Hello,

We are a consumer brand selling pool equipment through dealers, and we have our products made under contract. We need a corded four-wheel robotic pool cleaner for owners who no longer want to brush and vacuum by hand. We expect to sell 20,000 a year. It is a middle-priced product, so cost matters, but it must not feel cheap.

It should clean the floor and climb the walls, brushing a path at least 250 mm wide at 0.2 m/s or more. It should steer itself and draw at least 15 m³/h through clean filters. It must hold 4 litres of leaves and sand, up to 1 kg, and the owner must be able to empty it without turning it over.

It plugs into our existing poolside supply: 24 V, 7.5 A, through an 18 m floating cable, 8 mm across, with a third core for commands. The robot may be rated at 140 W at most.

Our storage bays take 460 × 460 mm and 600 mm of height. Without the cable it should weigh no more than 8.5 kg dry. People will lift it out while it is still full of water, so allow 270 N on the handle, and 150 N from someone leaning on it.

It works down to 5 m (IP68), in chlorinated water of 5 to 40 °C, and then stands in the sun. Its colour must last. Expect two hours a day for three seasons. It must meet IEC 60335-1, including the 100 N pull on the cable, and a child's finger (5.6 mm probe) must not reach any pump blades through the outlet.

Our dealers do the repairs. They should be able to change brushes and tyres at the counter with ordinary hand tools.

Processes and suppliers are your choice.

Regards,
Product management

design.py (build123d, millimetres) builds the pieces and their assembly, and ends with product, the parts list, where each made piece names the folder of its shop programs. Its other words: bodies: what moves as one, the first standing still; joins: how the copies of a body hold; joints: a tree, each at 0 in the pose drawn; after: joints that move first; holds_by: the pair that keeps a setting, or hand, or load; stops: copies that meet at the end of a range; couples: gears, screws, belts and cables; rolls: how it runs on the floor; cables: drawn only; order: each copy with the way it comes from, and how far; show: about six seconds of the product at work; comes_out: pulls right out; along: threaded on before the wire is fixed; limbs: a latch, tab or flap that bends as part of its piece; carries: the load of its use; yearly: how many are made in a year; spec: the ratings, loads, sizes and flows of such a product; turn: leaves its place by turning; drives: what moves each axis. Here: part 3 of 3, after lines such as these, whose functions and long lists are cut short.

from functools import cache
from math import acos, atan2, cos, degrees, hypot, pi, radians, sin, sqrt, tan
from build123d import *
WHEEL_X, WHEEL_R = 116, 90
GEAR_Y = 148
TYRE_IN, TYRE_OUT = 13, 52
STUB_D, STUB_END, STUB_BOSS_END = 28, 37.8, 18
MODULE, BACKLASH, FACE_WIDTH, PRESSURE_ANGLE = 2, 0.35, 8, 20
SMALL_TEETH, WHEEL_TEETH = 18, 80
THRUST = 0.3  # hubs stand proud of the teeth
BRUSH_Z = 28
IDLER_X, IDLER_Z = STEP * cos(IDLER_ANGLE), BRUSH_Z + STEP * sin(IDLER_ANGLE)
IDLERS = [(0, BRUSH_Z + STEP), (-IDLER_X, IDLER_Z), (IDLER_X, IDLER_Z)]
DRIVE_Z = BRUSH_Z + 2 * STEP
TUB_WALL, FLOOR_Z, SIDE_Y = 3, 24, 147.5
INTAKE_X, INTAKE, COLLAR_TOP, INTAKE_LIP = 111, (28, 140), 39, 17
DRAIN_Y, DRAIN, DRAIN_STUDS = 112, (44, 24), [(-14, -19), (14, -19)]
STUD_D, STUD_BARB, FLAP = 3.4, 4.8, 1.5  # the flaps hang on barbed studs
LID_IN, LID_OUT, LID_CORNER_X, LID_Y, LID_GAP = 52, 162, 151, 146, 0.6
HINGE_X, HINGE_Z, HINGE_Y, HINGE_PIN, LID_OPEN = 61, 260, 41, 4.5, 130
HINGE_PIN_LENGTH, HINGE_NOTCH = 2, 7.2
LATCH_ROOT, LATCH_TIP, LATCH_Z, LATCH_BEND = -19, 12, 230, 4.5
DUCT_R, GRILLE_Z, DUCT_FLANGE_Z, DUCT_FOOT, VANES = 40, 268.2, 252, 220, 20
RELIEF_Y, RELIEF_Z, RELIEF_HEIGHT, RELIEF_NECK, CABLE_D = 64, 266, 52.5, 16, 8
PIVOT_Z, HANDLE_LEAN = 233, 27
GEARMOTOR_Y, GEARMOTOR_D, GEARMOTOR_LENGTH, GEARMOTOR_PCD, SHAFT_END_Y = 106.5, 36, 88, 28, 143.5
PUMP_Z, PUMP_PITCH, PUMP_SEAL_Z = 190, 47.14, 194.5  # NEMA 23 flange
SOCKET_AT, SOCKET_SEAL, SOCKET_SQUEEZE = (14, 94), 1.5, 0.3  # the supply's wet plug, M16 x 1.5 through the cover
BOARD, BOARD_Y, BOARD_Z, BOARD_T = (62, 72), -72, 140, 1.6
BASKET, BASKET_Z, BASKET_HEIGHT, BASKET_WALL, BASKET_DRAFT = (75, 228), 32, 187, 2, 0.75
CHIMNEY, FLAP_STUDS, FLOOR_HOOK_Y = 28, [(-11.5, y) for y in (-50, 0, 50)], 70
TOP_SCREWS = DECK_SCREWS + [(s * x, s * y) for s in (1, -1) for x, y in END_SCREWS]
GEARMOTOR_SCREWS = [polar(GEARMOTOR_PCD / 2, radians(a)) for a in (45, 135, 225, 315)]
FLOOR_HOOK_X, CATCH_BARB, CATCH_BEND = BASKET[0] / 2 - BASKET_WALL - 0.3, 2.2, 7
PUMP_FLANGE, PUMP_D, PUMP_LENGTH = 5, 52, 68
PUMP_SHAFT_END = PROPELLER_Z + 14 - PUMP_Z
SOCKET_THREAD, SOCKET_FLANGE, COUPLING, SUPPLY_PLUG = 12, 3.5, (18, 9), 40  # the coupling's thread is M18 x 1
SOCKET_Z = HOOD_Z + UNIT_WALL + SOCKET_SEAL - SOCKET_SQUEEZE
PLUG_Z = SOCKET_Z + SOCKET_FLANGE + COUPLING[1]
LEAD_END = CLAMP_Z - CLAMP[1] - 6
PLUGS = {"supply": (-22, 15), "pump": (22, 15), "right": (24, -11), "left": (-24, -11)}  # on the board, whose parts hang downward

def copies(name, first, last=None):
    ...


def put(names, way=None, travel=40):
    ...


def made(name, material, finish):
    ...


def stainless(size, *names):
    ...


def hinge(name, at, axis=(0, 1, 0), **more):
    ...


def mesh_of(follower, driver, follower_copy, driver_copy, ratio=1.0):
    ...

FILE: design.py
def lead(d, finish, *points):
    return {"d": d, "finish": finish, "through": [["frame", list(at), list(way)] for at, way in points]}


def plug(name, dx=0.0, dy=0.0):
    return ((dx - PLUGS[name][0], BOARD_Y + PLUGS[name][1] + dy, BOARD_Z - 1), UP)


WHITE, GREY, BLUE, BLACK = "#f3f3f3 plastic", "#7f838b plastic", "#ccd3ec plastic", "#26282b plastic"
UP, DOWN = [0, 0, 1], [0, 0, -1]
# Both kinds of motor are ordered with a longer shaft
GEARMOTOR = "DC gear motor 36 mm, 24 V 15 W, 27:1, 111 rpm, 0.7 N m, with Hall encoder and suppression capacitors, stainless shaft in ball bearings, 300 mm lead with JST XH plug"
PUMP = "brushless motor 57 mm, 24 V 75 W, 2800 rpm, 0.25 N m, with Hall encoder and built-in driver, ball bearings, stainless shaft with a hard-chromed, ground seal track"
# Number, name and outward way of each side, lid and wheel
BY_SIDE = [(1, "right", [0, -1, 0]), (2, "left", [0, 1, 0])]
BY_END = [(1, "front", 1), (2, "rear", -1)]
BY_WHEEL = [(1, "right rear", 2, -1, -1), (2, "right front", 3, 1, -1), (3, "left front", 5, 1, 1), (4, "left rear", 6, -1, 1)]  # with its idler, and the signs of x and y
back = lambda way: [-v for v in way]

product = {
    "name": "Robotic pool cleaner",
    "yearly": 20000,
    "pieces": {
        **made("Tub", "ASA", WHITE), **made("Deck", "ASA", WHITE), **made("Rim end", "ASA", WHITE), **made("Gear cover", "ASA", WHITE),
        **made("Filter lid", "ASA", GREY), **made("Hinge lug", "stainless steel 316", "stainless steel"), **made("Outlet grille", "ASA", WHITE),
        **made("Strain relief", "TPE", "#7a7a7a rubber"), **made("Drain flap", "TPE", "#9a9da0 rubber"), **made("Screw plug", "TPE", "#f3f3f3 rubber"),
        **made("Screw cap", "TPE", "#f3f3f3 rubber"), **made("Cable clamp", "PP-GF30", BLACK), **made("Trim float", "foam", "white foam"),
        **made("Tyre", "TPE", "#939393 rubber"), **made("Wheel hub", "PP-GF30", "#55585c plastic"), **made("Wheel gear", "acetal (POM)", "#6f7276 plastic"),
        **made("Hub cap", "ASA", "#e8e8e8 plastic"), **made("Wheel retainer", "ASA", WHITE),
        **made("Drive pinion", "acetal (POM)", WHITE), **made("Idler", "acetal (POM)", WHITE),
        **made("Brush core", "acetal (POM)", WHITE), **made("Brush bush", "acetal (POM)", WHITE), **made("Brush sleeve", "TPE", "#50585d rubber"),
        **made("Brush axle", "stainless steel 316", "stainless steel"),
        **made("Motor housing", "PP-GF30", "#c9c6b0 plastic"), **made("Motor cover", "PP-GF30", "#c9c6b0 plastic"),
        **made("End shield", "aluminium 6061-T6", "dark grey anodised aluminium"),
        **made("Motor bracket", "stainless steel 304", "stainless steel"), **made("Propeller", "PP-GF30", BLACK), **made("Control board", "FR4", "green"),
        **made("Handle arm", "ASA", BLUE), **made("Float shell", "ASA", BLUE), **made("Grip tube", "ASA", BLUE), **made("Handle float", "foam", "white foam"),
        **made("Handle pin", "acetal (POM)", WHITE),
        **made("Filter basket", "PP", "#2c5596 plastic"), **made("Basket floor", "PP", "#2c5596 plastic"), **made("Filter mesh", "fabric", "white fabric"),
        **made("Intake flap", "TPE", "#9a9da0 rubber"),
        **stainless("TAPPING 4.2x16", "Deck screw", "Clamp screw", "Hub screw", "Retainer screw", "Housing screw", "Mounting screw", "Pump screw", "Handle screw"),
        **stainless("TAPPING 2.9x9.5", "Lug screw", "Grille screw", "Gear cover screw", "Bracket screw", "Board screw", "Pin screw", "Grip screw"),
        **stainless("ISO2338 6x20", "Idler pin", "Pinion pin"),
        **stainless("ISO7045 M4x12", "Axle screw with locking patch", "Propeller screw with locking patch"), **stainless("ISO7045 M3x6", "Gearmotor screw with locking patch"),
        "Axle washer": {"bought": "washer DIN 9021 M4, 4.3 x 12 x 1", "material": "stainless steel 316", "finish": "stainless steel", "grams": 0.8},
        # Each motor is bought whole; its turning part is listed apart from its case
        "Gearmotor": {"bought": GEARMOTOR, "material": "steel", "finish": "zinc steel", "grams": 370,
                      "threads": [{"male": False, "d": 3, "pitch": 0.5, "from": [x, y, 0], "to": [x, y, -7]} for x, y in GEARMOTOR_SCREWS]},
        "Gearmotor shaft": {"bought": GEARMOTOR, "material": "stainless steel 316", "finish": "stainless steel", "grams": 22},
        "Pump motor": {"bought": PUMP, "material": "steel", "finish": "blackened steel", "grams": 580},
        "Pump rotor": {"bought": PUMP, "material": "stainless steel 316", "finish": "stainless steel", "grams": 190,
                       "threads": [{"male": False, "d": 4, "pitch": 0.7, "from": [0, 0, PUMP_SHAFT_END], "to": [0, 0, PUMP_SHAFT_END - 11]}]},
        # 5 m of water are 0.5 bar: plain seals bear that at the drives' 111 rpm, but not at the pump's 2800. The room between the two of a pair is packed with silicone grease.
        "Shaft seal": {"bought": "radial shaft seal DIN 3760 8 x 22 x 7 NBR, stainless spring, greased", "material": "rubber NBR", "finish": "black rubber", "grams": 3},
        "Pump seal": {"bought": "pressure shaft seal 8 x 22 x 7 NBR, short lip (type TCV), 3 bar at 3000 rpm, stainless spring, greased", "material": "rubber NBR", "finish": "black rubber", "grams": 3},
        "Housing O-ring": {"bought": "O-ring 190 x 3 EPDM", "material": "rubber EPDM", "finish": "black rubber", "grams": 5},
        "Shield O-ring": {"bought": "O-ring 46 x 2.5 EPDM", "material": "rubber EPDM", "finish": "black rubber", "grams": 0.9},
        "Thermal pad": {"bought": "silicone thermal pad, ring 41.5 x 55 x 1, 3 W/mK", "material": "silicone", "finish": "grey rubber", "grams": 3},
        "Socket seal": {"bought": "flat sealing ring for M16 threads, 16 x 20 x 1.5 EPDM", "material": "rubber EPDM", "finish": "black rubber", "grams": 0.2},
        "Supply socket": {"bought": "IP68 panel socket, 3 poles, 10 A, keyed, M16 x 1.5, with potted 300 mm leads and JST VH plug", "material": "PA6", "finish": BLACK, "grams": 10,
                          "threads": [{"male": True, "d": 16, "pitch": 1.5, "from": [0, 0, 0], "to": [0, 0, -SOCKET_THREAD]},
                                      {"male": True, "d": COUPLING[0], "pitch": 1, "from": [0, 0, SOCKET_FLANGE + COUPLING[1]], "to": [0, 0, SOCKET_FLANGE]}]},
        "Supply plug": {"bought": "IP68 cable plug, 3 poles, 10 A, keyed, with screw terminals, O-ring and coupling ring, for 8 mm cable", "material": "PA6", "finish": BLACK, "grams": 18,
                        "threads": [{"male": False, "d": COUPLING[0], "pitch": 1, "from": [0, 0, -7], "to": [0, 0, 0]}]},
        "Supply lead": {"bought": "floating supply cable 2 x 1.5 + 0.5 mm2, 8 mm, 18 m, with 12 clip-on cable floats of 0.25 N lift, swivel and plug for the 24 V poolside power supply", "material": "TPE", "finish": "#7a7a7a rubber", "grams": 5},
        "Socket nut": {"bought": "lock nut M16 x 1.5", "material": "PA6", "finish": BLACK, "grams": 2,
                       "threads": [{"male": False, "d": 16, "pitch": 1.5, "from": [0, 0, 0], "to": [0, 0, 5]}]},
    },
    "bodies": {
        "frame": ["Tub-1"],
        **{f"{side} drive": [f"Drive pinion-{k}", f"Gearmotor shaft-{k}"] for k, side, _ in BY_SIDE},
        **{f"{side} upper idler": [f"Idler-{3 * k - 2}"] for k, side, _ in BY_SIDE},
        **{f"{side} brush": [f"Brush core-{k}", f"Brush bush-{k}", f"Brush sleeve-{k}"] for k, side, _ in BY_SIDE},
        **{f"{name} idler": [f"Idler-{idler}"] for _, name, idler, _, _ in BY_WHEEL},
        **{f"{name} wheel": [f"Wheel gear-{k}", f"Wheel hub-{k}", f"Tyre-{k}", f"Hub cap-{k}", *copies("Hub screw", 3 * k - 2, 3 * k)] for k, name, *_ in BY_WHEEL},
        "propeller": ["Pump rotor-1", "Propeller-1", "Propeller screw with locking patch-1"],
        "handle": ["Grip tube-1", *copies("Handle screw", 1, 4), *[f"{name}-{k}" for name in ("Handle arm", "Float shell", "Handle float", "Handle pin", "Pin screw", "Grip screw") for k in (1, 2)]],
        **{f"{end} lid": [f"Filter lid-{k}"] for k, end, _ in BY_END},
        **{f"{end} basket": [f"Filter basket-{k}", f"Basket floor-{k}", f"Intake flap-{k}", *copies("Filter mesh", 2 * k - 1, 2 * k)] for k, end, _ in BY_END},
    },
    "joins": [
        *[[f"Tyre-{k}", f"Wheel hub-{k}", "snap"] for k in range(1, 5)],  # stretched over the rim and keyed in it, with its lips behind it
        *[[f"Hub cap-{k}", f"Wheel hub-{k}", "snap"] for k in range(1, 5)],
        *[[f"Drain flap-{k}", "Tub-1", "snap"] for k in range(1, 5)],
        *[[f"Shaft seal-{k}", "Motor housing-1", "press"] for k in range(1, 5)],
        *[[f"Idler pin-{k}", "Tub-1", "press"] for k in range(1, 7)],
        *[[f"Screw cap-{k}", f"Gear cover-{(k + 1) // 2}", "press"] for k in range(1, 5)],
        *[[f"Filter mesh-{k}", f"Filter basket-{(k + 1) // 2}", "weld"] for k in range(1, 5)],
        *[[f"{a}-{k}", f"{b}-{k}", how] for k in (1, 2) for a, b, how in (
            ("Screw plug", "Gear cover", "press"), ("Pinion pin", "Gear cover", "press"), ("Brush bush", "Brush core", "snap"), ("Brush sleeve", "Brush core", "press"), ("Basket floor", "Filter basket", "snap"), ("Intake flap", "Basket floor", "snap"))],
        *[[f"Float shell-{k}", "Grip tube-1", "glue"] for k in (1, 2)],  # solvent cement
        *[join for k in (1, 2) for join in ([f"Pump seal-{k}", "End shield-1", "press"], [f"Cable clamp-{k}", "Supply lead-1", "clamp"])],
        ["Strain relief-1", "Deck-1", "snap"],
    ],
    "joints": [
        *[hinge(f"{side} {name}", (0, out[1] * (GEAR_Y + FACE_WIDTH / 2), z)) for _, side, out in BY_SIDE for name, z in (("drive", DRIVE_Z), ("upper idler", IDLERS[0][1]), ("brush", BRUSH_Z))],
        *[hinge(f"{name} idler", (sx * IDLER_X, sy * (GEAR_Y + FACE_WIDTH / 2), IDLER_Z)) for _, name, _, sx, sy in BY_WHEEL],
        *[hinge(f"{name} wheel", (sx * WHEEL_X, sy * (GEAR_Y + STUB_END / 2), WHEEL_R)) for _, name, _, sx, sy in BY_WHEEL],
        hinge("propeller", (0, 0, PUMP_Z), DOWN),  # its right-handed blades drive the water up as it turns clockwise, seen from above
        hinge("handle", (0, 0, PIVOT_Z), range=[0, 2 * HANDLE_LEAN], holds_by="load"),  # the water moves it; in air it lies on a stop
        # The pull on a lid bends its latch, which is listed as a step before it; fully open, the lid leans on its stop
        *[hinge(f"{end} lid", (s * HINGE_X, 0, HINGE_Z), (0, -s, 0), range=[0, LID_OPEN], after={f"{end} latch": LATCH_BEND}, holds_by="hand") for _, end, s in BY_END],
        *[{"name": f"{end} basket", "type": "slide", "on": "frame", "moves": f"{end} basket", "at": [s * INTAKE_X, 0, BASKET_Z], "axis": UP, "range": [0, 240], "comes_out": True, "holds_by": "hand",
           "after": {"handle": HANDLE_LEAN * (1 - s), f"{end} latch": LATCH_BEND, f"{end} lid": LID_OPEN}} for _, end, s in BY_END],
    ],
    "limbs": [
        *[{"name": f"{end} latch", "of": f"Filter lid-{k}", "box": [[LID_OUT - 4.5, LATCH_ROOT, LATCH_Z - 1], [LID_OUT + 3, LATCH_TIP + 1, 242]],
           "at": [s * (LID_OUT - 2.7), s * LATCH_ROOT, 235], "axis": UP, "range": [0, LATCH_BEND]} for k, end, s in BY_END],
        *[{"name": f"{end} floor catch", "of": f"Basket floor-{k}", "box": [[FLOOR_HOOK_X - 3, -11, 0.5], [FLOOR_HOOK_X + 3, 11, 38]],
           "at": [s * (INTAKE_X + FLOOR_HOOK_X - 1.2), 0, BASKET_Z + 0.5], "axis": [0, -s, 0], "range": [0, CATCH_BEND]} for k, end, s in BY_END],
        *[{"name": f"{end} intake flap", "of": f"Intake flap-{k}", "box": [[-8, -75, -3], [20, 75, 1]], "at": [s * (INTAKE_X - 8), 0, BASKET_Z + CHIMNEY + FLAP], "axis": [0, -s, 0], "range": [0, 70]}
          for k, end, s in BY_END],
        *[{"name": f"drain flap {k}", "of": f"Drain flap-{k}", "box": [[-28, -14, -3], [28, 19, 1]], "at": [sx * INTAKE_X, sy * (DRAIN_Y - 14), FLOOR_Z - FLAP], "axis": [-sy, 0, 0], "range": [0, 25]}
          for k, (sx, sy) in enumerate(((-1, 1), (1, 1), (1, -1), (-1, -1)), 1)],
    ],

    "stops": [
        *[{"joint": "handle", "at": at, "between": ["Handle arm-1", "Deck-1"]} for at in (0, 2 * HANDLE_LEAN)],
        *[{"joint": f"{end} lid", "at": at, "between": [f"Filter lid-{k}", "Deck-1"]} for k, end, _ in BY_END for at in (0, LID_OPEN)],
        *[{"joint": f"{end} basket", "at": 0, "between": [f"Basket floor-{k}", "Tub-1"]} for k, end, _ in BY_END],
    ],
    # Power runs from each pinion to its brush and wheels; the train is listed from the front wheel, where the drive is rated
    "couples": [
        couple for k, side, (front, front_idler), (rear, rear_idler) in ((1, "right", (2, 3), (1, 2)), (2, "left", (3, 5), (4, 6))) for couple in (
            mesh_of(f"{side} front idler", f"{side} front wheel", f"Idler-{front_idler}", f"Wheel gear-{front}", WHEEL_TEETH / SMALL_TEETH),
            mesh_of(f"{side} brush", f"{side} front idler", f"Brush core-{k}", f"Idler-{front_idler}"),
            mesh_of(f"{side} upper idler", f"{side} brush", f"Idler-{3 * k - 2}", f"Brush core-{k}"),
            mesh_of(f"{side} drive", f"{side} upper idler", f"Drive pinion-{k}", f"Idler-{3 * k - 2}"),
            mesh_of(f"{side} rear idler", f"{side} brush", f"Idler-{rear_idler}", f"Brush core-{k}"),
            mesh_of(f"{side} rear wheel", f"{side} rear idler", f"Wheel gear-{rear}", f"Idler-{rear_idler}", SMALL_TEETH / WHEEL_TEETH))
    ],
    "drives": [
        *[{"joint": f"{side} front wheel", "by": [f"Gearmotor-{k}", f"Gearmotor shaft-{k}"], "rated": 2.5, "peak": 4.6, "speed": 150} for k, side, _ in BY_SIDE],
        {"joint": "propeller", "by": ["Pump motor-1", "Pump rotor-1"], "rated": 0.25, "peak": 0.4, "speed": 16800},
    ],
    "rolls": {"along": [1, 0, 0], "wheels": [[f"{name} wheel", f"Tyre-{k}"] for k, name, *_ in BY_WHEEL]},
    # Rails: 24 V, 7.5 A from the poolside supply, over the floating cable and its wet plug to J1 and Q4, which blocks swapped poles; 5 V, 40 mA from U1 for controller and encoders; 3.3 V, 1 mA from U2 for the tilt sensor, whose bus passes Q2 and Q3.
    # The cable's third core brings the poolside unit's commands to J1 and the controller U3.
    # Pump motor: 4.2 A behind F1 (5 A, slow), switched by Q1 and measured on its shunt, over J2 and the two pump leads. It takes 6.7 A as it starts, 5 s before the wheels do.
    # Gearmotors: 0.7 A, limited to 1.25 A, behind F2 and F3 (2 A; F3 also feeds U1) on the bridges U5 and U6; each six-core lead from J3 and J4 also carries the encoder's 5 V and its two Hall signals to U3.
    # The off button is on the poolside supply, and cuts the 24 V.
    # The gearmotors' leads lie in a loop, so that they are plugged in while the cover lies open beside the housing; the supply's loop lets the top be held 150 over the tub.
    "cables": [
        lead(CABLE_D, "#7a7a7a rubber", ((0, RELIEF_Y, LEAD_END), DOWN), ((0, RELIEF_Y, 198), DOWN), ((-19, 82, 172), (-1, 0.95, 0)), ((-38, 100, 198), UP), ((-38, 100, 208), UP),
             ((-12, 97, 234), (1, -0.12, 0)), ((*SOCKET_AT, PLUG_Z + SUPPLY_PLUG), DOWN)),
        *[lead(2.2, finish, ((SOCKET_AT[0], SOCKET_AT[1] + d, SOCKET_Z - SOCKET_THREAD), DOWN), ((22, SOCKET_AT[1] - 14, 130 + d), (0.5, -1, 0)), ((30.5, 40, 129 + d), (0, -1, 0)), ((30.5, -22, 126 + d), (0, -1, -0.2)),
               ((26, -42 + d, 116 + d), (-0.3, -1, 0)), plug("supply", 0, d * 1.5)) for finish, d in (("red rubber", 2.6), ("black rubber", 0), ("white rubber", -2.6))],
        *[lead(2, finish, ((-12 + d, -PUMP_D / 2 + 2.5, 128), (-0.3, -1, 0)), ((-20 + d, -45 + d, 122), (-0.3, -1, 0)), plug("pump", 0, d)) for finish, d in (("red rubber", 2), ("black rubber", -2))],
        *[lead(4, "grey rubber", ((s * 15, tail, DRIVE_Z), (s, 0, 0)), ((s * 28, tail + 14, 92), (0, 1, -0.6)), ((s * 28, far - 20, 84), (0, 1, 0)), ((s * 28, far, 98), UP), ((s * 28, far - 20, 112), (0, -1, 0)),
               ((s * 27, -66, 112), (0, -1, 0)), plug(side))
          for side, s, tail, far in (("right", -1, GEARMOTOR_LENGTH - GEARMOTOR_Y - 5, 62), ("left", 1, GEARMOTOR_Y - GEARMOTOR_LENGTH + 5, 82))],
    ],
    "order": [
        *[{"group": f"{side} gearmotor", "steps": [put([f"Gearmotor-{k}", f"Gearmotor shaft-{k}"]), put([f"Motor bracket-{k}"], out, 60), put(copies("Gearmotor screw with locking patch", 4 * k - 3, 4 * k), out)]} for k, side, out in BY_SIDE],
        {"group": "end shield", "steps": [put(["End shield-1"]), put(["Pump seal-1"], UP), put(["Pump seal-2"], UP), put(["Shield O-ring-1"], UP)]},
        {"group": "motor cover", "steps": [
            put(["Motor cover-1"]), put(["Socket seal-1"], UP, 60), put(["Supply socket-1"], UP, 70), put(["Socket nut-1"], DOWN),
            put(["@end shield"], DOWN, 100), put(["Thermal pad-1"], DOWN, 80),
            put(["Control board-1"], DOWN), put(copies("Board screw", 1, 4), DOWN), put(["Pump motor-1", "Pump rotor-1"], DOWN, 130), put(copies("Pump screw", 1, 4), DOWN, 90)]},
        # The unit is closed and leak-tested without the cable
        {"group": "motor unit", "steps": [
            put(["Motor housing-1"]),
            *[step for k, side, out in BY_SIDE for step in (put([f"Shaft seal-{2 * k - 1}"], out), put([f"Shaft seal-{2 * k}"], out),
              {"put": [f"@{side} gearmotor"], "path": [[0, -33 * out[1], 0], [0, 0, 60]]}, put(copies("Bracket screw", 2 * k - 1, 2 * k), UP, 70))],
            put(["Housing O-ring-1"], UP), put(["@motor cover"], UP), put(copies("Housing screw", 1, 12), UP), put(["Propeller-1"], UP, 100), put(["Propeller screw with locking patch-1"], UP)]},
        *[{"group": f"{side} brush", "steps": [put([f"Brush core-{k}"]), put([f"Brush bush-{k}"], out), put([f"Brush sleeve-{k}"], back(out), 150)]} for k, side, out in BY_SIDE],
        *[{"group": f"{side} gear cover", "steps": [put([f"Gear cover-{k}"]), put([f"Pinion pin-{k}"], back(out))]} for k, side, out in BY_SIDE],
        {"group": "brushes", "steps": [put(["Brush axle-1"]), *[put([f"@{side} brush"], out, 190) for _, side, out in BY_SIDE]]},
        *[{"group": f"{name} wheel", "steps": [put([f"Wheel hub-{k}"]), put([f"Tyre-{k}"], [0, sy, 0], 50), put([f"Wheel gear-{k}"], [0, -sy, 0]), put(copies("Hub screw", 3 * k - 2, 3 * k), [0, -sy, 0])]}
          for k, name, _, _, sy in BY_WHEEL],
        *[{"group": f"{end} basket floor", "steps": [put([f"Basket floor-{k}"]), put([f"Intake flap-{k}"], UP)]} for k, end, _ in BY_END],
        *[{"group": f"{end} basket", "steps": [
            put([f"Filter basket-{k}"]), *[{"put": [f"Filter mesh-{2 * k - 1 + n}"], "path": [[s * (2 * n - 1) * 10, 0, 0], [0, 0, -200]]} for n in (0, 1)], put([f"@{end} basket floor"], DOWN)]} for k, end, s in BY_END],
        {"group": "grip", "steps": [put(["Grip tube-1"]), *[step for k, _, out in BY_SIDE for step in (put([f"Float shell-{k}"], out), put([f"Grip screw-{k}"], out, 70), put([f"Handle float-{k}"], out))]]},
        {"group": "top", "steps": [
            put(["Deck-1"]),
            *[step for k, _, s in BY_END for step in (
                {"put": [f"Filter lid-{k}"], "turn": {"at": [s * HINGE_X, 0, HINGE_Z], "axis": [0, -s, 0], "angle": 60}, "path": [[20 * s, 0, 15], [0, 0, 60]]},
                *[{"put": [f"Hinge lug-{2 * k - 1 + n}"], "path": [[0, s * (1 - 2 * n) * (HINGE_PIN_LENGTH - THRUST + 0.1), 0], [0, 0, -90]]} for n in (0, 1)], put(copies("Lug screw", 4 * k - 3, 4 * k), DOWN))],
            *[step for k, _, out in BY_SIDE for step in (
                put([f"Handle arm-{k}"], out), put([f"Handle pin-{k}"], back(out), 30), put([f"Pin screw-{k}"], back(out), 30),
                *([{"put": ["@grip"], "path": [[0, 15, 0], [0, 0, 130]]}] if k == 1 else []), put(copies("Handle screw", 2 * k - 1, 2 * k), out))],
            put(["Outlet grille-1"], DOWN, 100), put(copies("Grille screw", 1, 4), DOWN), put(["Strain relief-1"], UP),
            # The cable's bare end goes down through the strain relief; it is clamped, and then wired to its plug
            put(["Supply lead-1"], UP, 120), *[{"put": [f"Cable clamp-{k}"], "path": [[0, 0, -1], [6 * s, 0, 0], [0, 0, -70]]} for k, _, s in BY_END],
            *[{"put": [f"Clamp screw-{k}"], "path": [[25 * s, 0, 0], [0, 0, -60]]} for k, _, s in BY_END], put(copies("Clamp screw", 3, 4), DOWN, 70)]},
        put(["Tub-1"]), put(copies("Drain flap", 1, 4), DOWN), put(copies("Trim float", 1, 2), UP, 200), put(["@motor unit"], UP, 170), put(copies("Mounting screw", 1, 4), UP, 120), put(["@brushes"], DOWN, 60),
        *[step for k, side, out in BY_SIDE for step in (
            put(copies("Idler pin", 3 * k - 2, 3 * k), out, 60), put([f"Idler-{3 * k - 2}"], out, 60), put(copies("Idler", 3 * k - 1, 3 * k), out, 60), put([f"Drive pinion-{k}"], out, 70), put([f"@{side} gear cover"], out, 60),
            put(copies("Gear cover screw", 2 * k - 1, 2 * k), out), put(copies("Screw cap", 2 * k - 1, 2 * k), out), put([f"Axle washer-{k}"], out), put([f"Axle screw with locking patch-{k}"], out), put([f"Screw plug-{k}"], out))],
        *[step for k, name, _, _, sy in BY_WHEEL for step in (
            put([f"@{name} wheel"], [0, sy, 0], 60), put([f"Wheel retainer-{k}"], [0, sy, 0]), put([f"Retainer screw-{k}"], [0, sy, 0], 60), put([f"Hub cap-{k}"], [0, sy, 0]))],
        *[put([f"@{end} basket"], UP, 200) for _, end, _ in BY_END],
        put(["Supply plug-1"], UP, 80), put(["@top"], UP, 140), *[{"put": [f"Rim end-{k}"], "path": [[0, 0, 50], [120 * s, 0, 0]]} for k, _, s in BY_END],
        # The handle is swung to its other stop while the rear screws are driven, so that a straight driver reaches them all
        *[{"put": [f"Deck screw-{n}" for n, (_, y) in enumerate(TOP_SCREWS, 1) if y * out[1] > 0], "path": [[0, 0, 45], [0, 60 * out[1], 0]]} for _, _, out in BY_SIDE],
    ],
    "show": [
        {"move": {"roll": 300, "propeller": 2160, "front intake flap": 50, "rear intake flap": 50}, "seconds": 1.6, "steady": True},
        {"move": {"roll": 0, "propeller": 4320, "handle": 2 * HANDLE_LEAN}, "seconds": 1.6, "steady": True},
        {"move": {"handle": 0, "front intake flap": 0, "rear intake flap": 0, "front latch": LATCH_BEND}, "seconds": 0.6},
        {"move": {"front lid": LID_OPEN}, "seconds": 0.8},
        {"move": {"front basket": 170}, "seconds": 1.4},
    ],
    "carries": [{"on": ["Basket floor-1", "Basket floor-2"], "newtons": 10}],
    "spec": {
        "grams": 7500,
        "size": [2 * (WHEEL_X + WHEEL_R), 2 * (GEAR_Y + TYRE_OUT), None],
        "volts": 24, "watts": 140, "ip": 68, "depth_m": 5, "use": "outdoor, wet", "celsius": [5, 40],
        # Lifted while it is still full of water, leant on, and tugged by its cable as IEC 60335-1 asks
        "loads": [{"on": "Grip tube-1", "newtons": 270, "way": [-sin(radians(HANDLE_LEAN)), 0, cos(radians(HANDLE_LEAN))]}, {"on": "Grip tube-1", "newtons": 150, "way": DOWN},
                  {"on": "Cable clamp-1", "newtons": 100, "way": UP}],
        "flows": [{"of": "water", "bar": 0.03, "in": [s * INTAKE_X, 0, INTAKE_LIP + 2], "out": [4.8, 30, GRILLE_Z - 2], "open": {f"{end} intake flap": 70}} for _, end, s in BY_END],
    },
}
